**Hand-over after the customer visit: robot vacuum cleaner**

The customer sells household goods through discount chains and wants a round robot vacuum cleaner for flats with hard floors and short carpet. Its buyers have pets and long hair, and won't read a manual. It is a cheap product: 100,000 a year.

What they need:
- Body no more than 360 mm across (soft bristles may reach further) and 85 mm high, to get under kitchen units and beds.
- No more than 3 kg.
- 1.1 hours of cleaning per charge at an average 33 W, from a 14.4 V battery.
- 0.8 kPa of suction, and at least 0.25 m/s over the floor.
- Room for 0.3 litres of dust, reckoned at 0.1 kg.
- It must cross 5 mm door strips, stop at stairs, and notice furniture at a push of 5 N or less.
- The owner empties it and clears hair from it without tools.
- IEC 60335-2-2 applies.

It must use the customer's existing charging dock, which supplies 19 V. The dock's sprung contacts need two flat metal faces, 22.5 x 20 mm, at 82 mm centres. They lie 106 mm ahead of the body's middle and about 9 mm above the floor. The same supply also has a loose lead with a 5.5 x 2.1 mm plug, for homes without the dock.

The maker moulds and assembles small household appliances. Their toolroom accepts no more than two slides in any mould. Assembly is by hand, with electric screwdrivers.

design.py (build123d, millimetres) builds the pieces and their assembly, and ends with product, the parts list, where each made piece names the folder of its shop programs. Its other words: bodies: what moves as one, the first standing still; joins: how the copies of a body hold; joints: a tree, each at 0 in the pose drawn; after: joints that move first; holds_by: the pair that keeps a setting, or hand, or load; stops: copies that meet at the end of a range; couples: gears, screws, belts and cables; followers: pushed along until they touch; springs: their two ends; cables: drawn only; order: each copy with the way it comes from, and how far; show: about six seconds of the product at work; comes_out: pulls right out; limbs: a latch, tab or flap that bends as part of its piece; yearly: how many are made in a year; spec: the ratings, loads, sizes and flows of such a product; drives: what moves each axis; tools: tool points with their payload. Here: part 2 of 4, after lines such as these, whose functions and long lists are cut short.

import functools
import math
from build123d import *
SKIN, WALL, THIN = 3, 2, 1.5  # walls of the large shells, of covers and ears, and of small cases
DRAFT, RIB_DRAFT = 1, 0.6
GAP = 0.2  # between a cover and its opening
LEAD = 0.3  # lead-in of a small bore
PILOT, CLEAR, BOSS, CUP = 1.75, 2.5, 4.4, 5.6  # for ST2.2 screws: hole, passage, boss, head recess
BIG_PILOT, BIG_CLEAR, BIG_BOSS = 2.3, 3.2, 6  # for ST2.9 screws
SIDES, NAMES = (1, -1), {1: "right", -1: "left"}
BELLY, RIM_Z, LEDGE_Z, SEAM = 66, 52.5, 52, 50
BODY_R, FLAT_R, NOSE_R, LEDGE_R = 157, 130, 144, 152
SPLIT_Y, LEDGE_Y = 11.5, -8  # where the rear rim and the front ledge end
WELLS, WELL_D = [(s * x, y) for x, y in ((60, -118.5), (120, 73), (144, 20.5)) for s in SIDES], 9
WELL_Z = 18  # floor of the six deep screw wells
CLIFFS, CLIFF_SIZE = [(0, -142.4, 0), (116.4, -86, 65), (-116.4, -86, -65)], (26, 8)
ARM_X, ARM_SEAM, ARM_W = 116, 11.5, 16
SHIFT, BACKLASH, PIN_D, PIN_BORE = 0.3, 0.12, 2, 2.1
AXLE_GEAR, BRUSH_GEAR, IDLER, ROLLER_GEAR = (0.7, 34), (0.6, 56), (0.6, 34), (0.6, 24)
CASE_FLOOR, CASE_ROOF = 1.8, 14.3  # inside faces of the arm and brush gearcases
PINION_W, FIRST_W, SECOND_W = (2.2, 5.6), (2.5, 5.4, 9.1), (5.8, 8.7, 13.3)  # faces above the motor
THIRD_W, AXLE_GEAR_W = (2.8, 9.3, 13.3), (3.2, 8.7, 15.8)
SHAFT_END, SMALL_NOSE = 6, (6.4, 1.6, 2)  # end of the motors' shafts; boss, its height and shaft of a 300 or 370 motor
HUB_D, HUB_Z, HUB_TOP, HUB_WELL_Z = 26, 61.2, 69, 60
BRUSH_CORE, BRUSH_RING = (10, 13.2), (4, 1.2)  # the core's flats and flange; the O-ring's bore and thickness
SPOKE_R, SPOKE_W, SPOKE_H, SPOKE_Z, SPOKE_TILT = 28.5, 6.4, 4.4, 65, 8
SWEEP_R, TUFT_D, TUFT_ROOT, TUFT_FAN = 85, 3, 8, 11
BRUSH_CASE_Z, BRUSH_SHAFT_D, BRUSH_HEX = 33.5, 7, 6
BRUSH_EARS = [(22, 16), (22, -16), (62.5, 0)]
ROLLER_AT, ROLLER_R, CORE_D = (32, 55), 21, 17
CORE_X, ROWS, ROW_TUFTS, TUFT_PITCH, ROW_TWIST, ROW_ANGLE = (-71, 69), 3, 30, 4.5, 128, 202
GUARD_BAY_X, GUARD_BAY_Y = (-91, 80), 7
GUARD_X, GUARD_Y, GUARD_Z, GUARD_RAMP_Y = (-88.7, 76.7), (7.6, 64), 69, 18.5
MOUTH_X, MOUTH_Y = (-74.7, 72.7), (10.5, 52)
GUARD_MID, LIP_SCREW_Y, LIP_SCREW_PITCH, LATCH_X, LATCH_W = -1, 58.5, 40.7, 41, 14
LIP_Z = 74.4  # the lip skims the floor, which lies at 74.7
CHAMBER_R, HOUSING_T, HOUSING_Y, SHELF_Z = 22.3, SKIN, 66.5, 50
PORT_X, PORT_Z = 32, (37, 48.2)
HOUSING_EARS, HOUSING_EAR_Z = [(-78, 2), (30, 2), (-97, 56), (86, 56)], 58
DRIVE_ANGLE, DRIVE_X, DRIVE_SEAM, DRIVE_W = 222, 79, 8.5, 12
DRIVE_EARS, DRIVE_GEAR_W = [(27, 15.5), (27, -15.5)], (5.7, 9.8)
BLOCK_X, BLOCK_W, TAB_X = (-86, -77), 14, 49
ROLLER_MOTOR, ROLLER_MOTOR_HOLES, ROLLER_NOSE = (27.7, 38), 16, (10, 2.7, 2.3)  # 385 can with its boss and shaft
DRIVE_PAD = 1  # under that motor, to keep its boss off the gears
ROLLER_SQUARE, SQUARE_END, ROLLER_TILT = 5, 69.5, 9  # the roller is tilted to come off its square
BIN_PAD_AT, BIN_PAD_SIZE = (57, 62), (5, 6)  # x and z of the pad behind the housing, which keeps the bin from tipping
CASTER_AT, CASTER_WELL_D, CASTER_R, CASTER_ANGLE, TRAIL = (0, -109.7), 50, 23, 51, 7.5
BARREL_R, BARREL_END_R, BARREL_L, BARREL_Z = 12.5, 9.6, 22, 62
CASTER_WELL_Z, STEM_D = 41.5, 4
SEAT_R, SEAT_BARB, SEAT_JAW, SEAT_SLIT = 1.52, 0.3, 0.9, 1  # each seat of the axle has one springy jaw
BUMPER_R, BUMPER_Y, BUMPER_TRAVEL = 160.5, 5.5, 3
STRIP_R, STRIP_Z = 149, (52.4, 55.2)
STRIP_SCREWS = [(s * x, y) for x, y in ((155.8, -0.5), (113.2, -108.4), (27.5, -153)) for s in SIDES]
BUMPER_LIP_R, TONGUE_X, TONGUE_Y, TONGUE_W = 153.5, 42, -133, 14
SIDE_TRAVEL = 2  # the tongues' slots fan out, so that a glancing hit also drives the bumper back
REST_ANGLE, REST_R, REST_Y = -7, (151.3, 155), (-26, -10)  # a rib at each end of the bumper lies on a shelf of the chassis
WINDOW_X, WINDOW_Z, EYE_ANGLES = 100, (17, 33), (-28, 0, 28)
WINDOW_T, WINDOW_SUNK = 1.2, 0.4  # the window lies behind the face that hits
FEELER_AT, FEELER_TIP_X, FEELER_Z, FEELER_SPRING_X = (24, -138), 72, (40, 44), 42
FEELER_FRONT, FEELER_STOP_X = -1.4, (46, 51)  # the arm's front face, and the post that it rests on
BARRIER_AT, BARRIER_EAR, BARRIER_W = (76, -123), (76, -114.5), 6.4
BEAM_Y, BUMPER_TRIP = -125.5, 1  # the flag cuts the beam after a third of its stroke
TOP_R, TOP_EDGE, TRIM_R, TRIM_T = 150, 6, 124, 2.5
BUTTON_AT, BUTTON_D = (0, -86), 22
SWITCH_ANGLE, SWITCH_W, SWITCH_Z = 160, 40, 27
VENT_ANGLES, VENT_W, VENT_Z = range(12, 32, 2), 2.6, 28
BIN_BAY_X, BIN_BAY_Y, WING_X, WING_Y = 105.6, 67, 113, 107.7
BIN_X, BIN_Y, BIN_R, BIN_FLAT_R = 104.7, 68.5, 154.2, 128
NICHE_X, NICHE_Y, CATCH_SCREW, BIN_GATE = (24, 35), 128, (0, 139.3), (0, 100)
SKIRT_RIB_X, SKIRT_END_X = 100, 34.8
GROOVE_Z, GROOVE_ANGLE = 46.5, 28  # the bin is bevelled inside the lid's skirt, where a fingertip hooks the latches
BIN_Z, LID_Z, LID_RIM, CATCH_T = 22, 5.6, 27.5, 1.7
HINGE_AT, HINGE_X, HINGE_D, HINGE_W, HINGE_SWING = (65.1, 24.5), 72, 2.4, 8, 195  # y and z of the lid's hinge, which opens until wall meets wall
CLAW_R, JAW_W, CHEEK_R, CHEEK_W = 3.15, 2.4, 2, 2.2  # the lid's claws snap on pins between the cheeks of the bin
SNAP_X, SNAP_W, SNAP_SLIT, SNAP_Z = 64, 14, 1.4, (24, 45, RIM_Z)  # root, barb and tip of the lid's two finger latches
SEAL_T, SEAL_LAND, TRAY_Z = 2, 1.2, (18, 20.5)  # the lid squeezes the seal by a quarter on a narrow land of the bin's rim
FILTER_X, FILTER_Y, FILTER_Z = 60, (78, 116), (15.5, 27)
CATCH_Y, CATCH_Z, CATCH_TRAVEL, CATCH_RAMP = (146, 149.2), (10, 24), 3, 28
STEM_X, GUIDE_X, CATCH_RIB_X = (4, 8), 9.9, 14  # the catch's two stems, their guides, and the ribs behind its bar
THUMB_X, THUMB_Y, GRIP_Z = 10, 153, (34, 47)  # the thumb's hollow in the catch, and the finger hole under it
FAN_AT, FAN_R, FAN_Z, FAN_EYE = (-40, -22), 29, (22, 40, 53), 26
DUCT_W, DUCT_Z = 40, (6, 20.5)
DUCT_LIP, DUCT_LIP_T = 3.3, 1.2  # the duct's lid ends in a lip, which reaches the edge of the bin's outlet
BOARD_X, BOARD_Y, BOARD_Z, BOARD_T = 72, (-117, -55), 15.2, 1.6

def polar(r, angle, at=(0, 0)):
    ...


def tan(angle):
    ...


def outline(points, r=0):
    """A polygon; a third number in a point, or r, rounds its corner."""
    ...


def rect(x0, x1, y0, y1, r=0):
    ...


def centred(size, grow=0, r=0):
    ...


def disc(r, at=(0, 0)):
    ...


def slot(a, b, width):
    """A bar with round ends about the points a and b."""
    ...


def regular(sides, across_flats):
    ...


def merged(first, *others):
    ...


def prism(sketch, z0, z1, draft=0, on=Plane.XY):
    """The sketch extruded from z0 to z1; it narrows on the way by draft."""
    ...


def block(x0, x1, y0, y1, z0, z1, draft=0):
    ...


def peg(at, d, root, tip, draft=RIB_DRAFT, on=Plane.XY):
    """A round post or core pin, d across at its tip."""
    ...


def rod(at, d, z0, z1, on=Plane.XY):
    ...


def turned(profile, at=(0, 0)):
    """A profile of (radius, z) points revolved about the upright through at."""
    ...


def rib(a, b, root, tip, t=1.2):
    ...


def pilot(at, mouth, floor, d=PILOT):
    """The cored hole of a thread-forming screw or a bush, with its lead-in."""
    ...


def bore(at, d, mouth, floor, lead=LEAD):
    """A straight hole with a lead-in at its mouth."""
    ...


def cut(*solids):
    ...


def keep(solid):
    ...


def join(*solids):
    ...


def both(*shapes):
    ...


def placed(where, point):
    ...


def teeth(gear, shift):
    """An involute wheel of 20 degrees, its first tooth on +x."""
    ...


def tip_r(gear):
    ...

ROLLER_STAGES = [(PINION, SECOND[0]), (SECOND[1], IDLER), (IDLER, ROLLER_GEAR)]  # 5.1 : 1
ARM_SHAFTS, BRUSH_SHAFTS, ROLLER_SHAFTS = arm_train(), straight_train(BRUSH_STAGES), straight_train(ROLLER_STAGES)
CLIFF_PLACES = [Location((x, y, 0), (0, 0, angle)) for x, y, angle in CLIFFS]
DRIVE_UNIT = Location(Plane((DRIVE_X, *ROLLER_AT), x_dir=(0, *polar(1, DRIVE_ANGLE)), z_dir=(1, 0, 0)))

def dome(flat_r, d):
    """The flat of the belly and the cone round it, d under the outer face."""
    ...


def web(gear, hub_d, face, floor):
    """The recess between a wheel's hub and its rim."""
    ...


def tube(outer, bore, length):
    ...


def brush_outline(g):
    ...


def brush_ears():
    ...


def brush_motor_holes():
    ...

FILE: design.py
def make_brush_case():
    motor, first, second, out = BRUSH_SHAFTS
    with BuildPart() as case:
        join(prism(brush_outline(THIN), ARM_SEAM, 0, DRAFT), *[prism(ear, ARM_SEAM, ARM_SEAM - WALL, DRAFT) for ear in brush_ears()])
        cut(prism(brush_outline(0), ARM_SEAM + 1, CASE_FLOOR, DRAFT))
        join(peg(first, 4, 1, FIRST_W[0] - GAP), peg(second, 4, 1, SECOND_W[0] - GAP), peg(out, 9, 1, THIRD_W[1] - GAP))
        cut(bore(first, PIN_D - 0.03, FIRST_W[0] - GAP, 0.9), bore(second, PIN_D - 0.03, SECOND_W[0] - GAP, 0.9), peg(out, 6.25, ARM_SEAM, CASE_FLOOR))
        cut(bore(motor, SMALL_NOSE[0] + 0.1, 0, 3), *[rod(at, 2.3, -1, 3) for at in brush_motor_holes()], *[rod(at, CLEAR, 5, ARM_W) for at in BRUSH_EARS])
    return case.part


def make_brush_lid():
    first, second, out = BRUSH_SHAFTS[1:]
    with BuildPart() as lid:
        join(prism(merged(brush_outline(THIN), *brush_ears()), ARM_SEAM, ARM_W, DRAFT))
        cut(prism(brush_outline(0), ARM_SEAM - 1, CASE_ROOF, DRAFT))
        join(*[peg(at, 4, CASE_ROOF + 0.5, end + GAP) for at, end in ((first, FIRST_W[2]), (second, SECOND_W[2]))])
        join(peg(out, BRUSH_SHAFT_D + 3.4, SECOND_W[2] + GAP, HUB_WELL_Z - WALL - 0.3 - BRUSH_CASE_Z))
        cut(bore(first, PIN_D - 0.02, FIRST_W[2] + GAP, ARM_W - 0.9), bore(second, PIN_D - 0.02, SECOND_W[2] + GAP, ARM_W - 0.9), peg(out, BRUSH_SHAFT_D + 0.3, 5, HUB_WELL_Z - BRUSH_CASE_Z))
        cut(*[peg(at, CLEAR, ARM_W + 1, ARM_SEAM - 1) for at in BRUSH_EARS])
    return lid.part


HEX_Z = HUB_Z + 3.8  # end of the brush shaft's hexagon
STUB_D, BRUSH_SCREW_Z = 4.2, HEX_Z + 1.4  # a stub beyond it carries the rubber ring, which a screw's head keeps on


def make_brush_gear():
    low, high = THIRD_W[1:]
    shoulder, end, tip = HUB_Z - BRUSH_CASE_Z, HEX_Z - BRUSH_CASE_Z, BRUSH_SCREW_Z - BRUSH_CASE_Z
    with BuildPart() as gear:
        join(prism(teeth(BRUSH_GEAR, -SHIFT), low, high), peg((0, 0), 6, low, low - 4), peg((0, 0), BRUSH_SHAFT_D, high, shoulder))
        join(prism(regular(6, BRUSH_HEX), shoulder, end, RIB_DRAFT), rod((0, 0), STUB_D, end - 1, tip))
        cut(web(BRUSH_GEAR, 8.6, low, low + 2), peg((0, 0), 2.8, low - 5, end - 11), pilot((0, 0), tip, tip - 10.4, BIG_PILOT))
    return gear.part


def spoke_plane(k):
    """z runs out along the k-th spoke, y is up."""
    way = Vector(*polar(1, 120 * k), tan(SPOKE_TILT))
    return Plane((0, 0, SPOKE_Z), x_dir=(*polar(1, 120 * k + 90), 0), z_dir=way)


def hub_dome(d):
    r, low = HUB_D / 2 - d, HUB_Z - d
    edge, crown = (r - 0.1, HUB_TOP - 3.6 - d / 2), (3.6, HUB_TOP - d)
    return turned(Face(Wire([*Wire.make_polygon([crown, (0, crown[1]), (0, low), (r, low), edge], close=False).edges(),
                             Edge.make_three_point_arc(edge, (8.6 - d / 2, HUB_TOP - 1.5 - d * 0.9), crown)])))


def brush_core_room(g):
    """A hexagon under a flange, grown by g; the soft hub pulls on the flange when it is taken off."""
    flats, flange = BRUSH_CORE
    return [prism(regular(6, flats + 2 * g), HUB_TOP - 1, HUB_Z - 1, RIB_DRAFT), rod((0, 0), flange + 2 * g, HUB_TOP - 2, HUB_TOP + 1)]


def make_brush_core():
    """The stiff middle of a side brush; the end of its socket snaps past the ring on the shaft."""
    with BuildPart() as core:
        join(*brush_core_room(0))
        keep(hub_dome(0))
        cut(prism(regular(6, BRUSH_HEX + 0.12), HUB_Z - 0.5, HEX_Z + 1, RIB_DRAFT), peg((0, 0), 7.2, HUB_TOP + 1, HEX_Z + 0.1, 3))
    return core.part


def make_brush_ring():
    hole, t = BRUSH_RING
    with BuildPart() as ring:
        join(turned(disc(t / 2, ((hole + t) / 2, 0))))
    return ring.part


def make_brush_hub(drilled=True):
    """Soft, with its arms, so that they bend over a door strip."""
    h, w = SPOKE_H / 2, SPOKE_W / 2
    with BuildPart() as hub:
        join(hub_dome(0))
        cut(hub_dome(1.8))
        join(peg((0, 0), BRUSH_CORE[1] + 1.8, HUB_TOP - 1.5, HUB_Z),
             *[prism(outline([(-w, -h), (w, -h), (w - 0.15, h, 0.6), (0.15 - w, h, 0.6)]), 5, SPOKE_R, on=spoke_plane(k)) for k in range(3)])
        cut(*brush_core_room(-0.05))
        if drilled:
            cut(*[rod((0, 0), TUFT_D, SPOKE_R - TUFT_ROOT, SPOKE_R + 1, spoke_plane(k)) for k in range(3)])
    return hub.part


def make_side_tuft():
    """A bundle of nylon bristles that fans out from its root."""
    strands, end = 9, SWEEP_R / math.cos(math.radians(SPOKE_TILT))
    edge = [(-2.3, SPOKE_R + 0.3)]
    for k in range(strands):
        u = (2 * k + 1) / strands - 1
        tip, parted = end - 0.6 * (k % 3), SPOKE_R + 8 + 9 * (k % 2)
        edge += [(u * TUFT_FAN / 2 - 0.38, tip), (u * TUFT_FAN / 2 + 0.38, tip)]
        edge += [((u + 1 / strands) * (2.3 + (TUFT_FAN / 2 - 2.3) * (parted - SPOKE_R) / (end - SPOKE_R)), parted)] * (k < strands - 1)
    with BuildPart() as tuft:
        join(prism(outline([*edge, (2.3, SPOKE_R + 0.3)]), -2, 2, on=Plane.XZ))
        keep(prism(outline([(-1.5, SPOKE_R), (1.5, SPOKE_R), (0.6, end + 1), (-0.6, end + 1)]), -10, 10, on=Plane.YZ))
        join(rod((0, 0), TUFT_D - 0.06, SPOKE_R - TUFT_ROOT, SPOKE_R + 1))
    return tuft.part


def make_felt_washer():
    return tube(20, BRUSH_SHAFT_D + 0.2, 1)


# The roller: z along its axis, which is the robot's x

TUFT_HOLE, TUFT_DEPTH, FLANGE_D, DRILL_POINT = 2.6, 4.5, 25, 118
STAPLE_SIZE, STAPLE_H, TUFT_FOLD = (0.3, 3.4), 1.3, 1.2  # each tuft is folded under a staple of flat wire, which lies across the row and cuts into the hole's wall
CAP_SEAT_D, CAP_SEAT_L = 9, 1.4  # a seat in each end of the core centres its cap, and stops short of the last tufts
CAP_HOLE_D, CAP_HOLE_L = 3.4, 10.5  # for the cap's peg, which runs on between those tufts


def drilled_hole(d, mouth, floor):
    """A blind hole along z, with the drill's point beyond its floor."""
    point = math.copysign(d / 2 / tan(DRILL_POINT / 2), floor - mouth)
    return turned([(0, mouth), (d / 2, mouth), (d / 2, floor), (0, floor + point)])


def tuft_places():
    """Three rows, each a V that leads the dirt to the middle; z points outward."""
    half = (ROW_TUFTS - 1) / 2
    return [Plane((0, 0, GUARD_MID + (k - half) * TUFT_PITCH), x_dir=(0, 0, 1), z_dir=(*polar(1, ROW_ANGLE + 360 / ROWS * row - ROW_TWIST * abs(k - half) / half), 0))
            for row in range(ROWS) for k in range(ROW_TUFTS)]


def make_roller_core():
    tuft_hole = drilled_hole(TUFT_HOLE, CORE_D, CORE_D / 2 - TUFT_DEPTH)
    with BuildPart() as core:
        with BuildSketch(Plane.XY.offset(CORE_X[0])):
            Circle(CORE_D / 2)
        extrude(amount=CORE_X[1] - CORE_X[0])
        cut(*[drilled_hole(CAP_SEAT_D, end, end + s * CAP_SEAT_L) for s, end in zip(SIDES, CORE_X)])
        cut(*[drilled_hole(CAP_HOLE_D, end, end + s * CAP_HOLE_L) for s, end in zip(SIDES, CORE_X)])
        cut(*[tuft_hole.moved(Location(plane)) for plane in tuft_places()])
    return core.part


def make_roller_tuft():
    root = CORE_D / 2 - TUFT_DEPTH
    with BuildPart() as tuft:
        join(turned([(0, root), (TUFT_HOLE / 2 + 0.035, root), (TUFT_HOLE / 2 + 0.035, CORE_D / 2 + 0.1), (2.15, ROLLER_R - 0.1), (0, ROLLER_R - 0.1)]))
        cut(*[prism(outline([(x * 0.6, CORE_D / 2 + 3), (x + 0.2, ROLLER_R + 1), (x - 0.2, ROLLER_R + 1)]), -3, 3, on=Plane.XZ) for x in (-1.1, 0, 1.1)])
        join(prism(centred(STAPLE_SIZE), root + TUFT_FOLD, root + TUFT_FOLD + STAPLE_H))
    return tuft.part


def roller_cap(boss_d, boss_l):
    """A spigot and peg with a flange that keeps thread from the bearing; z = 0 at the end of the core."""
    r, peg_r, step, end = CAP_SEAT_D / 2 - 0.03, CAP_HOLE_D / 2 - 0.08, GAP - CAP_SEAT_L, 1 - CAP_HOLE_L
    return turned([(0, end), (peg_r - LEAD, end), (peg_r - 0.06, end + 0.6), (peg_r, step - (r - peg_r) / tan(DRILL_POINT / 2)), (r - 0.02, step), (r, 0),
                   (FLANGE_D / 2, 0), (FLANGE_D / 2 - 0.05, 2.8), (FLANGE_D / 2 - 1.4, 2.8), (FLANGE_D / 2 - 1.5, 1.6),
                   (boss_d / 2 + 0.06, 1.6), (boss_d / 2, boss_l), (0, boss_l)])


def make_drive_cap():
    """Its socket fits the end of the square, and flares from there to let the roller tilt."""
    socket, land = regular(4, ROLLER_SQUARE + 0.3), 3
    with BuildPart() as cap:
        join(roller_cap(11, 6))
        cut(prism(socket, land, -0.5, DRAFT), prism(socket, land, 7, -ROLLER_TILT))
    return cap.part


def make_idle_cap():
    with BuildPart() as cap:
        join(roller_cap(7, 5.6))
        cut(rod((0, 0), 2.92, -2, 7))
    return cap.part


def make_bearing_block():
    """Carries the roller's idle pin, and drops into the housing under the guard's wide bar."""
    up = BELLY + 0.8 - ROLLER_AT[1]
    shape = lambda g: outline([(-BLOCK_W / 2 + g, up - g), (-BLOCK_W / 2 + g + 0.3, g - 6, 3 - g), (BLOCK_W / 2 - g - 0.3, g - 6, 3 - g), (BLOCK_W / 2 - g, up - g)])
    with BuildPart() as part:
        join(prism(shape(0), BLOCK_X[0], BLOCK_X[1], RIB_DRAFT))
        cut(prism(shape(THIN), BLOCK_X[0] - 1, BLOCK_X[1] - 1.8, RIB_DRAFT))
        join(peg((0, 0), 6.2, BLOCK_X[1] - 1, BLOCK_X[0] + 1))
        cut(rod((0, 0), 3.2, BLOCK_X[0], BLOCK_X[1] + 1))
    return part.part


# The roller's gearcase: z = 0 on the housing's end, the roller's axis at the origin

DRIVE_ROOF, DRIVE_DROP = DRIVE_W - 1.7, SECOND_W[2] - DRIVE_GEAR_W[1]


def drive_outline(g):
    radii = [ROLLER_MOTOR_HOLES / 2 + 3, *(tip_r(driven) + 0.5 for _, driven in ROLLER_STAGES)]
    return merged(rect(0, ROLLER_SHAFTS[0][0], -7.6 - g, 7.6 + g), *[disc(r + g, at) for r, at in zip(radii, ROLLER_SHAFTS)])


def drive_motor_holes():
    return [(ROLLER_SHAFTS[0][0], s * ROLLER_MOTOR_HOLES / 2) for s in SIDES]


def make_drive_case():
    motor, second, idler, out = ROLLER_SHAFTS
    with BuildPart() as case:
        join(prism(drive_outline(THIN), DRIVE_SEAM, 0, DRAFT), peg(out, 11.4, 0, -2.2), peg(motor, ROLLER_MOTOR_HOLES + 7, 0, -DRIVE_PAD, 3))
        cut(prism(drive_outline(0), DRIVE_SEAM + 1, CASE_FLOOR, DRAFT))
        join(peg(second, 4, 1, SECOND_W[0] - DRIVE_DROP - GAP), peg(idler, 4, 1, DRIVE_GEAR_W[0] - GAP), peg(out, 11, 1, DRIVE_GEAR_W[0] - GAP))
        cut(bore(second, PIN_D - 0.03, SECOND_W[0] - DRIVE_DROP - GAP, 0.9), bore(idler, PIN_D - 0.03, DRIVE_GEAR_W[0] - GAP, 0.9), peg(out, 7.8, DRIVE_W, -3))
        cut(bore(motor, ROLLER_NOSE[0] + 0.1, -DRIVE_PAD, 3), *[rod(at, 2.8, -2, 3) for at in drive_motor_holes()])
    return case.part


def make_drive_lid():
    second, idler, out = ROLLER_SHAFTS[1:]
    with BuildPart() as lid:
        join(prism(drive_outline(THIN), DRIVE_SEAM, DRIVE_W, DRAFT), *[prism(slot(at, (at[0], at[1] * 0.55), 6), DRIVE_SEAM, DRIVE_ROOF, DRAFT) for at in DRIVE_EARS])
        cut(prism(drive_outline(0), DRIVE_SEAM - 1, DRIVE_ROOF, DRAFT))
        join(*[peg(at, d, DRIVE_ROOF + 0.5, DRIVE_GEAR_W[1] + GAP) for at, d in ((second, 4), (idler, 4), (out, 7))])
        cut(*[bore(at, PIN_D - 0.02, DRIVE_GEAR_W[1] + GAP, DRIVE_W - 0.9) for at in (second, idler)], *[rod(at, CLEAR, 5, DRIVE_W) for at in DRIVE_EARS])
    return lid.part


def make_idler():
    low, high = DRIVE_GEAR_W
    with BuildPart() as gear:
        join(prism(teeth(IDLER, -SHIFT), low, high))
        cut(web(IDLER, 5.6, low, low + 2), bore((0, 0), PIN_BORE, low, DRIVE_W))
    return gear.part


def make_roller_gear():
    low, high = DRIVE_GEAR_W
    with BuildPart() as gear:
        join(prism(teeth(ROLLER_GEAR, SHIFT), low, high), peg((0, 0), 7.6, low, -3.4), prism(regular(4, ROLLER_SQUARE), -3.4, SQUARE_END - DRIVE_X, DRAFT))
        cut(peg((0, 0), 3.6, high + 1, -2), peg((0, 0), 1.8, 0, SQUARE_END + 1.6 - DRIVE_X))
    return gear.part


# Roller housing and guard

HOUSING_X = (GUARD_BAY_X[0] + 0.8, DRIVE_X)
HOUSING_TOP, WALL_Y = BELLY - SKIN - 0.1, HOUSING_Y - 1.8
LATCHES, TABS = [GUARD_MID + s * LATCH_X for s in SIDES], [GUARD_MID + s * TAB_X for s in SIDES]
LIP_SCREWS = [(GUARD_MID + (k - 1.5) * LIP_SCREW_PITCH, LIP_SCREW_Y) for k in range(4)]


def channel(r, x0, x1, top):
    (y, z), lean = ROLLER_AT, (top - ROLLER_AT[1]) * tan(RIB_DRAFT)
    return prism(merged(disc(r, ROLLER_AT), outline([(y - r, z), (y + r, z), (y + r + lean, top), (y - r - lean, top)])), x0, x1, on=Plane.YZ)


def drive_ear_places():
    return [placed(DRIVE_UNIT, (*at, 0))[1:] for at in DRIVE_EARS]


def housing_ear(at):
    return slot(at, (min(max(at[0], HOUSING_X[0] - 2), HOUSING_X[1] + 2), max(at[1], ROLLER_AT[0] - CHAMBER_R - HOUSING_T - 2)), 7)


def latch_windows():
    return [prism(rect(x - 5, x + 5, 58, 61.7), -HOUSING_Y - 1, 0.3 - WALL_Y, 2, Plane.XZ) for x in LATCHES]


def dirt_port(g, y0, y1):
    """The passage from the roller to the bin, which widens toward the bin."""
    return prism(rect(-PORT_X - g, PORT_X + g, PORT_Z[0] - g, PORT_Z[1] + g, 1.5 + g), -y1, -y0, DRAFT, Plane.XZ)


def make_roller_housing():
    (x0, x1), (y, z), t = HOUSING_X, ROLLER_AT, HOUSING_T
    ears = drive_ear_places()
    with BuildPart() as housing:
        join(channel(CHAMBER_R + t, x0 - 1, x1 + 1, BELLY), block(x0 - 1, x1 + 1, y, HOUSING_Y - 0.3, SHELF_Z - t, BELLY))
        join(prism(outline([(HOUSING_Y, LID_RIM + 0.3), (HOUSING_Y, BELLY), (WALL_Y, BELLY), (WALL_Y - 0.3, SHELF_Z), (WALL_Y + 0.2, LID_RIM + 0.3)]), x0 - 1, x1 + 1, on=Plane.YZ))
        join(block(-PORT_X - t - 0.2, PORT_X + t + 0.2, y + 8, HOUSING_Y - 0.3, SHELF_Z - 1, PORT_Z[0] - t, DRAFT))
        keep(block(x0, x1, 0, 80, BELLY, 10, RIB_DRAFT))
        join(prism(merged(outline([ears[0], (y + 6, z - CHAMBER_R - 1), (y, z), (y - CHAMBER_R - 1, z), ears[1], (14, 40)]), *[disc(3.2, at) for at in ears]), x1 - 2.2, x1, on=Plane.YZ))
        join(*[peg(at, BOSS, x1 - 1, x1 + DRIVE_SEAM, on=Plane.YZ) for at in ears])
        join(prism(centred(BIN_PAD_SIZE).moved(Pos(BIN_PAD_AT)), 0.5 - HOUSING_Y, 0.2 - BIN_Y, 2, Plane.XZ))
        join(*[prism(housing_ear(at), HOUSING_EAR_Z, HOUSING_EAR_Z - WALL, 2) for at in HOUSING_EARS])
        cut(channel(CHAMBER_R, x0, x1, BELLY + 1) & block(MOUTH_X[0] - 0.5, x1 - 2.2, 0, 80, BELLY + 1, 10, RIB_DRAFT))
        cut(channel(CHAMBER_R, x0, x1, BELLY + 1) & block(x0 + THIN, BLOCK_X[1] + 0.4, 0, 80, BELLY + 1, 10, RIB_DRAFT))
        cut(block(x0 + THIN, x1 - 2.2, y + CHAMBER_R + 1.6, WALL_Y, BELLY + 1, SHELF_Z, RIB_DRAFT))
        join(*[rib((BLOCK_X[0] - 3, y + s * (BLOCK_W / 2 + 1)), (BLOCK_X[1] + 0.8, y + s * (BLOCK_W / 2 + 1)), z - CHAMBER_R + 0.6, HOUSING_TOP) for s in SIDES])  # guides of the bearing block
        join(rib((BLOCK_X[0] - 3, y), (BLOCK_X[1] + 0.8, y), z - CHAMBER_R - 0.5, z - 6), *[rib((BLOCK_X[0] - 3, y + s * 4), (BLOCK_X[0] - 0.9, y + s * 4), z - CHAMBER_R - 0.3, z + 2) for s in SIDES])
        cut(block(x0 + THIN, x1 - 2.2, 0, WALL_Y - 0.5, HOUSING_TOP, BELLY + 1), block(x0 - 1, x1 + 1, 0, GUARD_Y[0] + 1.5, HOUSING_TOP, BELLY + 1))
        cut(block(MOUTH_X[0] - 0.5, x1 - 2.2, y, WALL_Y - 0.5, HOUSING_TOP - 1.1, BELLY + 1))
        cut(channel(4.4, BLOCK_X[1] - 1, MOUTH_X[0] + 1, BELLY), *[block(x - 7, x + 7, 0, y - 10, BELLY, HOUSING_TOP - 3, 2) for x in TABS])
        cut(dirt_port(0, y + 8, HOUSING_Y + 1), *latch_windows())
        cut(rod(ROLLER_AT, 11.6, x1 - 3, x1 + 1, Plane.YZ), *[pilot(at, x1 + DRIVE_SEAM, x1 - 0.5).moved(Location(Plane.YZ)) for at in ears])
        cut(*[rod(at, CLEAR, HOUSING_EAR_Z - 3, HOUSING_EAR_Z + 1) for at in HOUSING_EARS])
    return housing.part


def guard_crown(d):
    slope = (GUARD_Z - BELLY) / (GUARD_RAMP_Y - GUARD_Y[0])
    return prism(outline([(0, GUARD_Z - d - GUARD_RAMP_Y * slope), (GUARD_RAMP_Y, GUARD_Z - d), (80, GUARD_Z - d), (80, 40), (0, 40)]), -100, 100, on=Plane.YZ)


def make_guard():
    low, y1 = HOUSING_TOP + 0.1, GUARD_Y[1]
    latch = outline([(60.2, BELLY + 1), (60.4, 53.5, 1.6), (64.4, 53.5, 1.6), (64.5, 58.8), (65.4, 61), (65.4, 61.5), (64.5, 61.5), (64.4, GUARD_Z - 0.5), (63.4, GUARD_Z - 0.5),
                     (63.2, 54.7, 0.6), (61.6, 54.7, 0.6), (61.4, BELLY + 1)])
    with BuildPart() as guard:
        join(prism(rect(GUARD_X[0] + GAP, GUARD_X[1] - GAP, GUARD_Y[0], y1, 1), low, GUARD_Z + 1, 2))
        keep(guard_crown(0))
        cut(block(GUARD_X[0] + 1.8, MOUTH_X[0] - 1.6, GUARD_Y[0] + 1.8, y1 - 1.8, low - 1, GUARD_Z, 2) & guard_crown(WALL))
        cut(block(MOUTH_X[0] - 0.2, GUARD_X[1] + 1, MOUTH_Y[1] - 3, y1 + 1, low - 1, BELLY))
        cut(block(*MOUTH_X, *MOUTH_Y, GUARD_Z + 1, low - 1, 2))
        cut(*[prism(rect(x - LATCH_W, x + LATCH_W, 61.4, y1 + 2, 1), BELLY - 1, GUARD_Z + 1) for x in LATCHES])
        join(*[prism(latch, x - 10, x + 10, on=Plane.YZ) & block(x - LATCH_W / 2, x + LATCH_W / 2, 55, 70, 61.5, GUARD_Z, RIB_DRAFT).fuse(block(x - LATCH_W / 2, x + LATCH_W / 2, 55, 70, 61.5, 50, RIB_DRAFT)).clean()
               - [block(*sorted((x + s * 4.6, x + s * 9)), 64.5, 66, 55, 62) for s in SIDES] for x in LATCHES])
        tab = outline([(4, low - 2), (GUARD_Y[0] + 2.2, low - 2), (GUARD_Y[0] + 2.2, low + THIN), (GUARD_BAY_Y + 0.25, low + THIN), (GUARD_BAY_Y + GAP, low - GAP), (4.6, low - GAP), (4, low - 0.8)])
        join(*[prism(tab, x - 6, x + 6, on=Plane.YZ) for x in TABS])
        cut(*[peg(at, CUP - 0.8, GUARD_Z + 1, GUARD_Z - 1.8, 2) for at in LIP_SCREWS], *[rod(at, CLEAR, BELLY - 1, GUARD_Z) for at in LIP_SCREWS])
    return guard.part

def lip_outline(front):
    return merged(rect(MOUTH_X[0] + 0.4, MOUTH_X[1] - 0.4, front, 59.9), *[disc(3.2, at) for at in LIP_SCREWS])


def make_guard_lip():
    """The soft blade that scrapes the floor behind the roller."""
    y = MOUTH_Y[1] - 0.3
    with BuildPart() as lip:
        join(prism(lip_outline(y - 1), BELLY - 1, BELLY))
        join(prism(outline([(y - 1, BELLY), (y, BELLY), (y - 0.1, LIP_Z), (y - 0.9, LIP_Z)]), MOUTH_X[0] + 0.4, MOUTH_X[1] - 0.4, on=Plane.YZ))
        cut(*[rod(at, CLEAR, BELLY - 2, BELLY + 1) for at in LIP_SCREWS])
    return lip.part


def make_lip_bar():
    with BuildPart() as bar:
        join(prism(lip_outline(MOUTH_Y[1] + 0.5), BELLY - 1, BELLY - 3, 2), *[peg(at, BOSS - 0.2, BELLY - 2, BELLY - 7) for at in LIP_SCREWS])
        cut(*[pilot(at, BELLY - 1, BELLY - 6) for at in LIP_SCREWS])
    return bar.part


# Caster: x toward the roller

def barrel_profile(g, ends):
    r, end, half = BARREL_R + g, BARREL_END_R + g, BARREL_L / 2 + ends
    return Face(Wire([Edge.make_three_point_arc((end, -half), (r, 0), (end, half)), Edge.make_line((end, half), (-end, half)),
                      Edge.make_three_point_arc((-end, half), (-r, 0), (-end, -half)), Edge.make_line((-end, -half), (end, -half))]))


def caster_dome(d):
    rows = [(CASTER_WELL_Z + 1.5 - d, 0, CASTER_R, CASTER_R), (51, 0.25, 22.5, 22.6), (59, 2, 20.5, 21.4), (BELLY + 0.5 - d, TRAIL - 0.5 - d, 15 + d, 17.5 + d / 2)]
    return Solid.make_loft([Wire.make_ellipse(b - d, a - d, Plane((x, 0, z), x_dir=(0, 1, 0), z_dir=(0, 0, 1))) for z, x, a, b in rows])


CASTER_FLOOR = BARREL_Z - BARREL_R - 1.5  # the roller passes over the stem's head


def caster_pocket(g):
    return prism(barrel_profile(0.7 + g, 0.8 + g).moved(Pos(TRAIL, 0)), BELLY + 1, CASTER_FLOOR - g, RIB_DRAFT)


def make_caster_body():
    """The axle snaps past a jaw on the leading side of each seat; the trailing side is rigid, and takes the blow of a door sill."""
    along, root, back = BARREL_L / 2 + 4.3, BARREL_Z - 3.5, TRAIL - SEAT_R - SEAT_JAW
    barb = TRAIL - SEAT_R + SEAT_BARB
    mouth = outline([(TRAIL - SEAT_R, BARREL_Z), (TRAIL + SEAT_R, BARREL_Z), (TRAIL + SEAT_R + 0.03, BARREL_Z + 2), (TRAIL + 2.2, BELLY + 1), (TRAIL - 2.2, BELLY + 1),
                     (barb, BARREL_Z + 1.5), (barb, BARREL_Z + 1.2), (TRAIL - SEAT_R + 0.02, BARREL_Z + 0.4)])
    with BuildPart() as body:
        join(caster_dome(0))
        cut(caster_dome(1.7) - caster_pocket(THIN) - block(back - SEAT_SLIT - THIN, TRAIL + 3.2, -30, 30, BELLY + 1, BARREL_Z, DRAFT)
            - block(back - SEAT_SLIT - THIN, TRAIL + 3.2, -along - 1, along + 1, BELLY + 1, root - THIN, DRAFT))
        join(peg((0, 0), STEM_D + 3.6, CASTER_FLOOR - 1, CASTER_WELL_Z + 0.1))
        cut(caster_pocket(0), rod((0, 0), STEM_D - 0.1, CASTER_WELL_Z - 1, CASTER_FLOOR + 1))
        cut(block(back - SEAT_SLIT, TRAIL, -along, along, BELLY + 1, root, RIB_DRAFT) - block(back, TRAIL + 1, SEAT_SLIT - along, along - SEAT_SLIT, root, BARREL_Z + 3, RIB_DRAFT))
        cut(rod((TRAIL, BARREL_Z), 2 * SEAT_R, -along, along, Plane.XZ), prism(mouth, -along, along, on=Plane.XZ))
    return body.part


def make_caster_roller():
    """A barrel, cored from both ends down to a web."""
    half, bore = BARREL_L / 2, BARREL_END_R - 1.1
    with BuildPart() as barrel:
        join(turned(barrel_profile(0, 0) & rect(0, 20, -20, 20)))
        cut(*[turned([(2.9, s * half), (bore, s * half), (bore - 0.12, s * 1), (3.02, s * 1)]) for s in SIDES], *[peg((0, 0), 3.15, s * (half + 1), 0) for s in SIDES])
    return barrel.part


STEM_GROOVE = CASTER_WELL_Z - 9.2


def make_caster_stem():
    r, top = STEM_D / 2 - 0.02, CASTER_FLOOR
    with BuildPart() as stem:
        join(turned([(0, top + 1.4), (3.1, top + 1.4), (3.5, top + 1), (3.5, top), (r, top), (r, STEM_GROOVE), (1.6, STEM_GROOVE), (1.6, STEM_GROOVE - 0.65),
                     (r, STEM_GROOVE - 0.65), (r, STEM_GROOVE - 2.2), (r - 0.4, STEM_GROOVE - 2.6), (0, STEM_GROOVE - 2.6)]))
    return stem.part


# Bumper

def wall_r(outer, z, top=SEAM):
    """The radius at height z of a side wall that is widest at top."""
    return outer - (top - z) * tan(DRAFT)


def shell_wall(outer, z0, z1, inner_r):
    """A plate from inner_r outward that turns up into a side wall."""
    r = wall_r(outer, z0, z1)
    return turned([(inner_r, z0), (r, z0, TOP_EDGE), (outer, z1), (outer - SKIN, z1), (r - SKIN, z0 + SKIN, TOP_EDGE - SKIN), (inner_r, z0 + SKIN)])


def shell_body(outer, z0, z1, d):
    """All that such a shell surrounds, from d under its outer face."""
    return turned([(0, z0 + d), (wall_r(outer, z0, z1) - d, z0 + d, TOP_EDGE - d), (outer - d, z1), (0, z1)])


def front_half(y):
    return block(-200, 200, -200, y + STRIP_Z[0] * tan(RIB_DRAFT), -1, STRIP_Z[0] + 1, RIB_DRAFT)


WINDOW_R = wall_r(BUMPER_R, sum(WINDOW_Z) / 2, STRIP_Z[0]) - WINDOW_SUNK - WINDOW_T
EYES = [polar(WINDOW_R, a - 90) for a in EYE_ANGLES]
TONGUE_Z = SKIN + 0.5
SLEEVE_Z = TONGUE_Z + 5.5  # tip of the posts that the tongues ride on


def window_outline(g):
    return rect(-WINDOW_X - g, WINDOW_X + g, WINDOW_Z[0] - g, WINDOW_Z[1] + g, 5)


def window_cuts():
    """The seat of the window and the sensors' openings, all drawn toward the front."""
    seat = prism(window_outline(GAP), 100, 200, on=Plane.XZ) - rod((0, 0), 2 * WINDOW_R, 0, SEAM)
    return [seat, *[prism(rect(x - 12, x + 12, WINDOW_Z[0] + 3, WINDOW_Z[1] - 3, 2), -y + 12, -y - 12, DRAFT, Plane.XZ) for x, y in EYES]]


def tongue_slot():
    """Centres the bumper at rest, and frees it sideways as it gives."""
    r, lean = BOSS / 2 + 0.15, math.degrees(math.atan2(SIDE_TRAVEL, BUMPER_TRAVEL))
    rest, right, left = (TONGUE_X, TONGUE_Y), *[(TONGUE_X + s * SIDE_TRAVEL, TONGUE_Y - BUMPER_TRAVEL) for s in SIDES]
    arcs = [Edge.make_three_point_arc(polar(r, a, at), polar(r, (a + b) / 2, at), polar(r, b, at)) for at, a, b in ((rest, lean, 180 - lean), (left, 180 - lean, 270), (right, 270, 360 + lean))]
    return Face(Wire([edge for arc, after in zip(arcs, [*arcs[1:], arcs[0]]) for edge in (arc, Edge.make_line(arc @ 1, after @ 0))]))


def make_bumper():
    top, inside = STRIP_Z[0], BUMPER_R - SKIN
    with BuildPart() as inner:
        join(*[prism(slot(at, (at[0] * 1.03, at[1] * 1.03), BOSS - 0.4), top, 1, -0.55) for at in STRIP_SCREWS])
        join(*both(prism(slot((TONGUE_X, TONGUE_Y), (TONGUE_X, -BUMPER_R), TONGUE_W), TONGUE_Z, TONGUE_Z + WALL, 2)))
        join(*both(rib(polar(REST_R[0] + 0.6, REST_ANGLE), polar(BUMPER_R, REST_ANGLE), TONGUE_Z, SEAM - 0.1)))
        keep(shell_body(BUMPER_R, 0.5, top, WALL / 2))
    with BuildPart() as bumper:
        join(shell_wall(BUMPER_R, 0.5, top, BUMPER_LIP_R) & front_half(BUMPER_Y))
        cut(turned([(inside - 1, top - 3), (inside + 1, top), (inside - 1, top)]))  # the rim's lead-in, for the arms' noses
        join(inner.part)
        cut(*both(prism(tongue_slot(), TONGUE_Z - 1, TONGUE_Z + 3)))
        cut(*window_cuts(), *[pilot(at, top, top - 18) for at in STRIP_SCREWS])
    return bumper.part


def make_bumper_window():
    with BuildPart() as window:
        join(prism(window_outline(0), 100, 200, on=Plane.XZ))
        keep(rod((0, 0), 2 * (WINDOW_R + WINDOW_T), 0, SEAM).rotate(Axis.Z, 90))
        cut(rod((0, 0), 2 * WINDOW_R, 0, SEAM).rotate(Axis.Z, 90))
    return window.part


def make_bumper_strip():
    (low, high), r = STRIP_Z, BUMPER_R - 0.1
    travel = BUMPER_TRAVEL + 0.6
    with BuildPart() as strip:
        join(turned([(STRIP_R, low), (r, low), (r - 0.05, low + 1), (r - 1.6, high - 0.5), (STRIP_R + 1.5, high), (STRIP_R + 0.1, high, 0.6)]))
        keep(block(-200, 200, -200, BUMPER_Y, low, high + 1, DRAFT))
        (_, y, _), w = CLIFFS[0], CLIFF_SIZE[0] / 2 + 4.5
        edge = y - CLIFF_SIZE[1] / 2 - 2.2 - travel
        cut(prism(outline([(-w - 8, edge + 12), (-w, edge, 2), (w, edge, 2), (w + 8, edge + 12)]), low - 1, high + 1))
        cut(*both(prism(rect(-CLIFF_SIZE[0] / 2 - 6, CLIFF_SIZE[0] / 2 + 4, -CLIFF_SIZE[1] / 2 - 5.2, 5, 2.5), low - 1, high + 1).moved(CLIFF_PLACES[1])))
        cut(*[peg(at, CUP - 1, high + 1, low + 1.2, 2) for at in STRIP_SCREWS], *[rod(at, CLEAR, low - 1, high) for at in STRIP_SCREWS])
        cut(prism(outline([(0, high - 0.8), (0.5, high + 0.2), (-0.5, high + 0.2)]), STRIP_R, BUMPER_R - 1.4, on=Plane.XZ))  # the seam in its middle
    return strip.part


def make_bumper_sleeve():
    """Caps a post of the top shell and keeps the bumper's tongue on it."""
    low = TONGUE_Z + WALL + GAP
    with BuildPart() as sleeve:
        join(turned([(BOSS / 2 + 0.2, low), (6.5, low), (6.45, low + THIN), (3.9, low + THIN), (3.8, SLEEVE_Z + THIN), (CLEAR / 2, SLEEVE_Z + THIN), (CLEAR / 2, SLEEVE_Z), (BOSS / 2 + 0.1, SLEEVE_Z)]))
    return sleeve.part


FEELER_NOSE = (FEELER_TIP_X - FEELER_AT[0], -math.sqrt((wall_r(BUMPER_R, sum(FEELER_Z) / 2, STRIP_Z[0]) - SKIN - 3.03) ** 2 - FEELER_TIP_X ** 2) - FEELER_AT[1])


def make_bumper_arm():
    """Its nose pushes the bumper out; its flag cuts a light barrier when the bumper gives."""
    half, x = (FEELER_Z[1] - FEELER_Z[0]) / 2, FEELER_SPRING_X - FEELER_AT[0]
    shape = merged(disc(4.4), rect(0, FEELER_NOSE[0], FEELER_FRONT, 2), disc(3, FEELER_NOSE), rect(x - 3.5, x + 3.5, 0, 2.5))
    flag = rect(FEELER_NOSE[0] - 0.5, BARRIER_AT[0] - FEELER_AT[0] + 2, FEELER_NOSE[1] + 1, BEAM_Y - BUMPER_TRIP - FEELER_AT[1], 0.8)
    with BuildPart() as arm:
        join(*[prism(shape, 0, s * half, DRAFT) for s in SIDES], prism(flag, -0.7, 0.7), peg((x, 0), 3.4, -2, -5.5, 2, Plane.XZ))
        cut(rod((0, 0), BOSS + 0.4, -3, 3))
        cut(*[turned([(3.2, s * (half - 1.2)), (4.5, s * (half - 1.2)), (4.5, s * half), (2, s * half)], FEELER_NOSE) & block(FEELER_NOSE[0] - 0.5, 60, -10, FEELER_NOSE[1] + 2, -3, 3) for s in SIDES])  # the nose's lead-ins
    return arm.part


# Top shell

def switch_notch():
    return prism(rect(TOP_R - 5, BODY_R + 5, -SWITCH_W / 2 - 0.4, SWITCH_W / 2 + 0.4), SEAM + 1, SWITCH_Z, RIB_DRAFT).rotate(Axis.Z, SWITCH_ANGLE)


BUTTON_PEGS = [(BUTTON_AT[0] + s * 5, BUTTON_AT[1] + 24) for s in SIDES]
TRIM_Z = TRIM_T + 0.1
UNDER_TRIM = LID_Z - GAP


# Ribs of the top shell: from, to, and the height of the crest
TOP_RIBS = [((-80, -48), (80, -48), 7.2), *[((x, -48), (x, WALL_Y), 8.1) for x in (-80, 80)], ((5, -48), (5, -30), 19), ((5, -30), (5, WALL_Y), 27),
            *[((-12, y), (73, y), 27) for y in (20, 42)], *[((x, 20), (x, WALL_Y), 27) for x in (-12, 19, 33, 47, 61)]]


def make_top_shell():
    skirt, bay_x, far = TOP_R - 2, BIN_X + WALL + 0.8, BODY_R + 5
    rear, bay = block(-far, far, SPLIT_Y - 0.4, far, -1, SEAM + 1, RIB_DRAFT), LID_RIM - GAP
    with BuildPart() as inner:
        join(peg((0, 0), 2 * skirt - 0.4, 1, SEAM - GAP) - peg((0, 0), 2 * (skirt - WALL) - 1, 0, SEAM, -RIB_DRAFT) - block(-far, far, SPLIT_Y + 1, far, -1, SEAM + 1))  # the wall behind the bumper
        cut(block(-88, 88, -far - 5, -100, SEAM, 11, DRAFT), block(-117, 117, -far - 5, -80, SEAM, BRUSH_CASE_Z - 1.5, DRAFT),  # notched for sensors, brush drives, tongues and carriers
            *both(block(TONGUE_X - TONGUE_W / 2 - 3.5, TONGUE_X + TONGUE_W / 2 + 3.5, -far, -100, 20, 0, DRAFT), block(125, far, -66, -47, SEAM, 20, DRAFT)))
        join(*both(rib((skirt - 1, SPLIT_Y + 1), (far, SPLIT_Y + 1), 1, SEAM, 1.1), rib((bay_x + 1.05, WALL_Y + 0.55), (bay_x + 1.05, 105.8), 1, bay, THIN),
                   rib((bay_x + 1.05, 105.8), (WING_X + 4, 105.8), 1, bay, THIN), peg((TONGUE_X, TONGUE_Y), BOSS, 1, SLEEVE_Z)))
        join(*[rib((a, WALL_Y + 0.55), (b, WALL_Y + 0.55), 1, bay, THIN) for a, b in ((-bay_x - 1.05, FAN_AT[0] - DUCT_W / 2 - 7), (FAN_AT[0] + DUCT_W / 2 + 7, bay_x + 1.05))])
        cut(*both(block(HINGE_X - HINGE_W, HINGE_X + HINGE_W, WALL_Y - 2, WALL_Y + 3, bay + 1, HINGE_AT[1] - CLAW_R - 0.8, DRAFT)))  # ways for the bin's hinge
        join(*[rib((x, WALL_Y + 4), (x, math.sqrt(145 ** 2 - x * x)), 1, LID_Z - GAP) for x in (-90, -45, 45, 90)])  # runners of the bin
        join(rib((-14, CATCH_Y[1] + 0.8), (14, CATCH_Y[1] + 0.8), 1, LID_Z - 0.3, 1.6))  # holds the bin's catch
        join(*[rib(a, b, 1, z, THIN) for a, b, z in TOP_RIBS])
        join(*[peg(at, BIG_BOSS, 1, WELL_Z - WALL) for at in WELLS], *[rod(at, 2, 3, UNDER_TRIM + 2.6) for at in BUTTON_PEGS])
        join(*[rib((TOP_R - 6, s * (SWITCH_W / 2 + 1)), (TOP_R - 2.8, s * (SWITCH_W / 2 + 1)), 1, SEAM - 4).rotate(Axis.Z, SWITCH_ANGLE) for s in SIDES])
        keep(shell_body(BODY_R, 0, SEAM, WALL / 2))
    with BuildPart() as shell:  # the top and the sides
        join(shell_wall(BODY_R, 0, SEAM, TRIM_R) & rear, turned([(0, 0), (TOP_R - 0.6, 0), (TOP_R, 0.6), (TOP_R, SKIN), (TRIM_R + 3.5, SKIN), (TRIM_R + 1.5, UNDER_TRIM), (0, UNDER_TRIM)]))
        join(inner.part)
        cut(peg((0, 0), 2 * TRIM_R + 0.6, -1, TRIM_Z, 3), peg(BUTTON_AT, BUTTON_D + 0.6, 0, UNDER_TRIM + 0.1, 0))
        cut(block(-WING_X - 0.7, WING_X + 0.7, WING_Y - 0.8, far, SEAM + 1, LID_Z - 0.3, RIB_DRAFT), switch_notch())
        cut(*[block(BODY_R - 4, far, -VENT_W / 2 - 0.3, VENT_W / 2 + 0.3, SEAM + 1, VENT_Z, DRAFT).rotate(Axis.Z, a) for a in VENT_ANGLES])
        cut(*[pilot(at, WELL_Z - WALL, SKIN, BIG_PILOT) for at in WELLS], *both(pilot((TONGUE_X, TONGUE_Y), SLEEVE_Z, 1.8)))
    return shell.part


def make_trim_panel():
    with BuildPart() as trim:
        join(peg((0, 0), 2 * TRIM_R - 0.2, TRIM_T, 0, 2))
        cut(peg(BUTTON_AT, BUTTON_D + 0.7, -1, TRIM_T + 1, 2))
    return trim.part


KEY_H = 5  # of the tactile switch on the main board


def make_button():
    """A cap on a springy tongue, whose stem presses the key on the main board."""
    r, (x, y) = BUTTON_D / 2, BUTTON_AT
    with BuildPart() as button:
        join(turned([(0, 0.7), (r - 2, 0.3), (r - 0.5, 0.3), (r - 0.05, 0.8), (r, UNDER_TRIM), (r + THIN, UNDER_TRIM), (r + THIN, UNDER_TRIM + 1.1), (r - THIN, UNDER_TRIM + 1.1), (r - THIN - 0.1, 2), (0, 2.2)], BUTTON_AT))
        join(prism(merged(slot(*BUTTON_PEGS, 6), rect(x - 4, x + 4, y + r, BUTTON_PEGS[0][1])), UNDER_TRIM, UNDER_TRIM + 1.1))
        join(peg(BUTTON_AT, 2.6, 1.5, BOARD_Z - BOARD_T - KEY_H - 0.3))
        cut(*[rod(at, 2.1, 2, UNDER_TRIM + 2) for at in BUTTON_PEGS])
    return button.part


ROCKER_AT, ROCKER_SIZE, JACK_AT = (-8, 0), (13.6, 9), (10.5, 0)


def make_switch_panel():
    """A niche in the side wall for the power switch and the charging socket; z outward."""
    size = (SWITCH_W, SEAM - SWITCH_Z - GAP)
    with BuildPart() as panel:
        join(prism(centred(size, 0, 0.8), 0, 8, DRAFT), prism(centred((size[0] + 5, size[1]), 0, 0.8), -1.8, 0), prism(centred((size[0] + 5, size[1] - 6), 0, 0.8), 0, 1.7, 2))
        cut(prism(centred(size, -THIN, 1.5), 8, 0, DRAFT))
        keep(rod((0, -TOP_R), 2 * BODY_R - 0.6, -20, 20, Plane.XZ))
        cut(prism(centred(ROCKER_SIZE, 0.05).moved(Pos(ROCKER_AT)), -3, 1), rod(JACK_AT, 8.2, -3, 1))
    return panel.part


# Dust bin

def niche(g):
    flare = (NICHE_X[1] - NICHE_X[0]) / (BODY_R - NICHE_Y)
    x, far = NICHE_X[0] + g * 0.7, BODY_R + 15
    return outline([(-x, NICHE_Y - g, 2), (x, NICHE_Y - g, 2), (x + flare * (far - NICHE_Y + g), far), (-x - flare * (far - NICHE_Y + g), far)])


def bin_outline(g):
    """The rim of the bin, grown by g."""
    return ((disc(BIN_R + g) & rect(-BIN_X - g, BIN_X + g, BIN_Y - g, 200, 2 + g / 2)) - niche(-g)).faces()[0]


def skirt_places(x):
    """On the bin's round wall, right and left; x points outward."""
    return [Location((s * x, math.sqrt(BIN_R ** 2 - x * x), 0), (0, 0, math.degrees(math.acos(s * x / BIN_R)))) for s in SIDES]


CATCH_SEAT = 55  # the boss that the catch housing is screwed to
CATCH_SPRING_AT = (0, sum(CATCH_Y) / 2)  # in line with the blade
BARB_W, BARB_H = 6, 1.4  # 0.7 of it lies in the latch's window


def bin_inlet(reach):
    return prism(rect(-PORT_X, PORT_X, *PORT_Z, 1.5), -BIN_Y - 4, -BIN_Y - reach, -DRAFT, Plane.XZ)


def barb_room(reach):
    """What a barb of the lid's latch takes up, seen along the mould's pull."""
    return block(-2, reach, -BARB_W / 2 - 0.25, BARB_W / 2 + 0.25, BIN_Z, SNAP_Z[1], RIB_DRAFT)


def bin_floor(d):
    """The bin's flat, its cone and the bevel round that, d under the outer face."""
    r = BIN_R - d / math.cos(math.radians(GROOVE_ANGLE))
    return dome(BIN_FLAT_R, d) & turned([(0, 0), (r + GROOVE_Z * tan(GROOVE_ANGLE), 0), (r - 25 * tan(GROOVE_ANGLE), GROOVE_Z + 25), (0, GROOVE_Z + 25)])


def make_bin_body():
    (x, y), (y0, y1), (pin_y, pin_z), z = CATCH_SCREW, CATCH_Y, HINGE_AT, SNAP_Z[1]
    barb = prism(outline([(-1, BIN_Z), (0.02, BIN_Z), (0.25, z - 4), (BARB_H, z - 0.6), (BARB_H, z), (-1, z)]), -BARB_W, BARB_W, on=Plane.XZ) & barb_room(3)
    cheek, half = merged(disc(CHEEK_R, HINGE_AT), rect(pin_y, BIN_Y + 1, pin_z - CHEEK_R, pin_z + CHEEK_R)), HINGE_W / 2 + GAP
    with BuildPart() as body:
        join(prism(bin_outline(0), BIN_Z, BELLY + 1, RIB_DRAFT) & bin_floor(0), *[barb.moved(at) for at in skirt_places(SNAP_X)])
        join(*both(rod(HINGE_AT, HINGE_D, HINGE_X - half - 1, HINGE_X + half + 1, Plane.YZ), *[prism(cheek, HINGE_X + s * half, HINGE_X + s * (half + CHEEK_W), on=Plane.YZ) for s in SIDES]))
        join(block(-GUIDE_X - 0.1, GUIDE_X + 0.1, NICHE_Y - 1, y1 + 1.9, BIN_Z, BIN_Z + WALL, 2), *both(block(STEM_X[0] - 1.7, GUIDE_X, y0 - 1.8, y1 + 1.8, BIN_Z, BIN_Z + 12, RIB_DRAFT)))  # shelf and guides of the catch
        join(peg(CATCH_SCREW, BOSS - 0.2, BIN_Z + 1, CATCH_SEAT), rib((x, NICHE_Y - 0.8), (x, y - 1.6), BIN_Z + 1, CATCH_SEAT - 1), peg(CATCH_SPRING_AT, 3.6, BIN_Z, BIN_Z - 2.5, 2))
        cut(prism(bin_outline(-SKIN), BIN_Z - 1, BELLY, RIB_DRAFT) & bin_floor(SKIN), prism(bin_outline(-SEAL_LAND), BIN_Z - 0.1, BIN_Z + 0.7, 3))
        cut(*both(block(STEM_X[0] - 0.05, STEM_X[1] + 0.05, y0 - 0.05, y1 + 0.05, BIN_Z - 1, BIN_Z + 13, RIB_DRAFT)), pilot(CATCH_SCREW, CATCH_SEAT, CATCH_SEAT - 18))
        cut(bin_inlet(-1), turned([(1.4, BELLY), (1.5, BELLY - 0.3), (2.2, BELLY - 0.3), (2.4, BELLY)], BIN_GATE))
    return body.part


def lid_outlet():
    return rect(FAN_AT[0] - DUCT_W / 2 + 2.5, FAN_AT[0] + DUCT_W / 2 - 2.5, DUCT_Z[0] + DUCT_LIP, DUCT_Z[1] - 2, 1.5)


def lid_port(reach):
    return prism(lid_outlet(), -BIN_Y - 1, reach - BIN_Y, -DRAFT, Plane.XZ)


def skirt_gaps():
    """The slits that free the two latches, and the way for the catch housing as the bin swings open."""
    slits = [block(*sorted((SNAP_X + s * SNAP_W / 2, SNAP_X + s * (SNAP_W / 2 + SNAP_SLIT))), NICHE_Y, BODY_R, SNAP_Z[0], SNAP_Z[2] + 1, -RIB_DRAFT) for s in SIDES]
    return [*both(*slits), block(-SKIRT_END_X, SKIRT_END_X, NICHE_Y + 12, BODY_R + 5, LID_RIM, RIM_Z + 1, -RIB_DRAFT)]


def lid_windows(reach):
    y = math.sqrt(BIN_R ** 2 - SNAP_X ** 2)
    return both(prism(rect(SNAP_X - 3.6, SNAP_X + 4, SNAP_Z[1] - 3.6, SNAP_Z[1] + 0.05), 2.5 - y, -y - reach, -RIB_DRAFT, Plane.XZ))


def claw_mouth():
    """Each claw takes its pin through a throat that is a little narrower."""
    (y, z), r = HINGE_AT, HINGE_D / 2
    edge = [(y - 0.4, r - 0.07), (y - 0.9, r - 0.07), (y - CLAW_R - 0.5, r + 0.5)]
    return merged(disc(r + 0.05, HINGE_AT), outline([(u, z + s * v) for s in SIDES for u, v in edge[::s]]))


def claw_jaws(face, way):
    """A claw's two outer jaws carry the pin and its middle jaw lies opposite, so that the mould needs no slide for them."""
    spans = [(-JAW_W / 2, JAW_W / 2)] if way < 0 else [(s * (JAW_W / 2 + GAP), s * HINGE_W / 2) for s in SIDES]
    return both(*[prism(face, HINGE_X + a, HINGE_X + b, on=Plane.YZ) for a, b in spans])


def hinge_rooms():
    """The lid's front wall ends at the hinge's axis, and lower still where the bin's cheeks swing."""
    y, z = HINGE_AT
    cheeks = [block(*sorted((HINGE_X + s * HINGE_W / 2, HINGE_X + s * (HINGE_W - 1))), y, BIN_Y + 1, z + 1, z - CHEEK_R - 0.3, DRAFT) for s in SIDES]
    return [block(-WING_X, WING_X, y - 10, BIN_Y + 3, LID_RIM + 1, z, 2), *both(*cheeks)]


def make_bin_lid():
    """Hinged along the bin's front edge; a finger flips each latch in its skirt to open it."""
    out, (y, z) = WALL + GAP, HINGE_AT
    claw = merged(disc(CLAW_R, HINGE_AT), rect(y, y + 2, z - CLAW_R, z)) - claw_mouth()
    with BuildPart() as lid:
        join(prism(bin_outline(out), LID_RIM, LID_Z, RIB_DRAFT))
        join(turned([(BIN_R + 1, LID_Z), (wall_r(BODY_R, LID_Z), LID_Z), (BODY_R, RIM_Z), (BODY_R - WALL, RIM_Z), (BIN_R + GAP, BIN_Z), (BIN_R - 0.2, LID_Z + 1)])
             .fuse(turned([(BIN_R - 8, LID_Z), (BIN_R + 1, LID_Z), (BIN_R + 1, LID_RIM), (BIN_R - 8, LID_RIM)])) & block(-WING_X, WING_X, WING_Y, 200, RIM_Z, 0, RIB_DRAFT) - [prism(niche(0.7), LID_RIM, end, -RIB_DRAFT) for end in (0, RIM_Z + 1)])
        join(*[rib((0.85, 0), (1.4, 0), LID_RIM - 1, RIM_Z - 0.2, 1).moved(at) for at in skirt_places(SKIRT_RIB_X)])
        cut(prism(bin_outline(GAP), LID_RIM + 0.5, LID_Z + SKIN, RIB_DRAFT), *skirt_gaps())
        cut(block(-GUIDE_X - 0.7, GUIDE_X + 0.7, NICHE_Y - 1, NICHE_Y + 5, LID_RIM + 1, BIN_Z - GAP, 2))
        cut(*hinge_rooms())
        join(*claw_jaws(claw & rect(y - 5, y + 5, z, z + 5), 1), *claw_jaws(claw & rect(y - 5, y + 2, z - 5, z), -1))
        join(*[rib((u, v), (u, v + way * 5), LID_Z + 1, TRAY_Z[0]) for u, v, way in
               [(u, BIN_Y - 0.6, 1) for u in (-90, -5, 40, 90)] + [(u, math.sqrt((BIN_R + 0.6) ** 2 - u * u), -1) for u in (-85, -45, 45, 85)]])  # seat of the filter tray
        join(*both(*[peg((FILTER_X - 1.4, v), 2.4, LID_Z + 1, FILTER_Z[0] - 0.1) for v in (FILTER_Y[0] + 1.4, FILTER_Y[1] - 1.4)]))  # hold the filter against the suction
        cut(lid_port(4), *lid_windows(6))
    return lid.part


def filter_outline(g):
    return rect(-FILTER_X - g, FILTER_X + g, FILTER_Y[0] - g, FILTER_Y[1] + g, 2 + g / 2)


def make_filter_tray():
    floor, bay = FILTER_Z[1], 2 * FILTER_X / 5
    with BuildPart() as tray:
        join(prism(bin_outline(-0.1), *TRAY_Z), prism(filter_outline(WALL), TRAY_Z[1], floor + THIN, RIB_DRAFT), prism(filter_outline(WALL), TRAY_Z[0], FILTER_Z[0], RIB_DRAFT))
        cut(prism(filter_outline(0), floor, FILTER_Z[0] - 1, -RIB_DRAFT))
        cut(*[prism(rect(-FILTER_X + k * bay + 1.5, -FILTER_X + (k + 1) * bay - 1.5, FILTER_Y[0] + 2.5, FILTER_Y[1] - 2.5, 1.5), floor - 1, floor + 3) for k in range(5)])
    return tray.part


def seal_outline(g):
    face = bin_outline(g)
    return face.fillet_2d(1, [v for v in face.vertices() if math.hypot(v.X, v.Y) > BIN_R + g - 0.01])


def make_bin_seal():
    """Lies between the bin's rim and the tray; its edge presses on the lid's wall, and keeps the tray in the open lid."""
    with BuildPart() as seal:
        extrude(seal_outline(0.6) - seal_outline(-3), amount=SEAL_T, dir=(0, 0, 1))
    return seal.part


MESH_T, FOAM_T = 0.5, 3


def make_filter_mesh():
    with BuildPart() as mesh:
        extrude(filter_outline(-0.1), amount=MESH_T)
        cut(*[block(x, x + 2.2, FILTER_Y[0] + 3, FILTER_Y[1] - 3, -1, 1) for x in range(3 - FILTER_X, FILTER_X - 4, 3)])
    return mesh.part


def make_filter_foam():
    with BuildPart() as foam:
        extrude(filter_outline(0), amount=FOAM_T)
    return foam.part


def make_pleated_filter():
    h, folds = FILTER_Z[1] - FILTER_Z[0] - MESH_T - FOAM_T, 38
    xs = [(FILTER_X - 1) * (2 * k / folds - 1) for k in range(folds + 1)]
    zigzag = [(x, 0.4 + (h - 2.4) * (k % 2)) for k, x in enumerate(xs)]
    with BuildPart() as pack:
        extrude(filter_outline(0.45), amount=h)  # the tray squeezes the foam edge by a quarter
        cut(prism(filter_outline(-1.4), -1, h + 1))
        join(*[block(x - 0.3, x + 0.3, sum(FILTER_Y) / 2 - 8, sum(FILTER_Y) / 2 + 8, -6.5, 1) for x in (1 - FILTER_X, FILTER_X - 1)])  # its pull tabs
        join(prism(outline(zigzag + [(x, z + 1.6) for x, z in zigzag[::-1]]), 1 - FILTER_Y[1], -1 - FILTER_Y[0], on=Plane.XZ))
    return pack.part


FLAP_T = 0.5


def make_bin_flap():
    """Hangs inside the inlet by its upper edge, opens with the air and keeps the dirt in."""
    with BuildPart() as flap:
        extrude(rect(-PORT_X - 2, PORT_X + 2, PORT_Z[0] - 6, PORT_Z[1] + 2, 1.5), amount=FLAP_T)
    return flap.part


def catch_housing_plan(d):
    return (disc(BODY_R - 0.1 - d) & niche(-0.5 - d)).faces()[0]


def catch_windows(reach):
    """For the catch, and for the finger that pinches the bin against the thumb and draws it out."""
    return [prism(rect(-THUMB_X - 2, THUMB_X + 2, *span, r), 2.6 - BODY_R, -BODY_R - reach, 0, Plane.XZ) for span, r in (((CATCH_Z[0], CATCH_Z[1] + CATCH_TRAVEL), 0.4), (GRIP_Z, 4))]
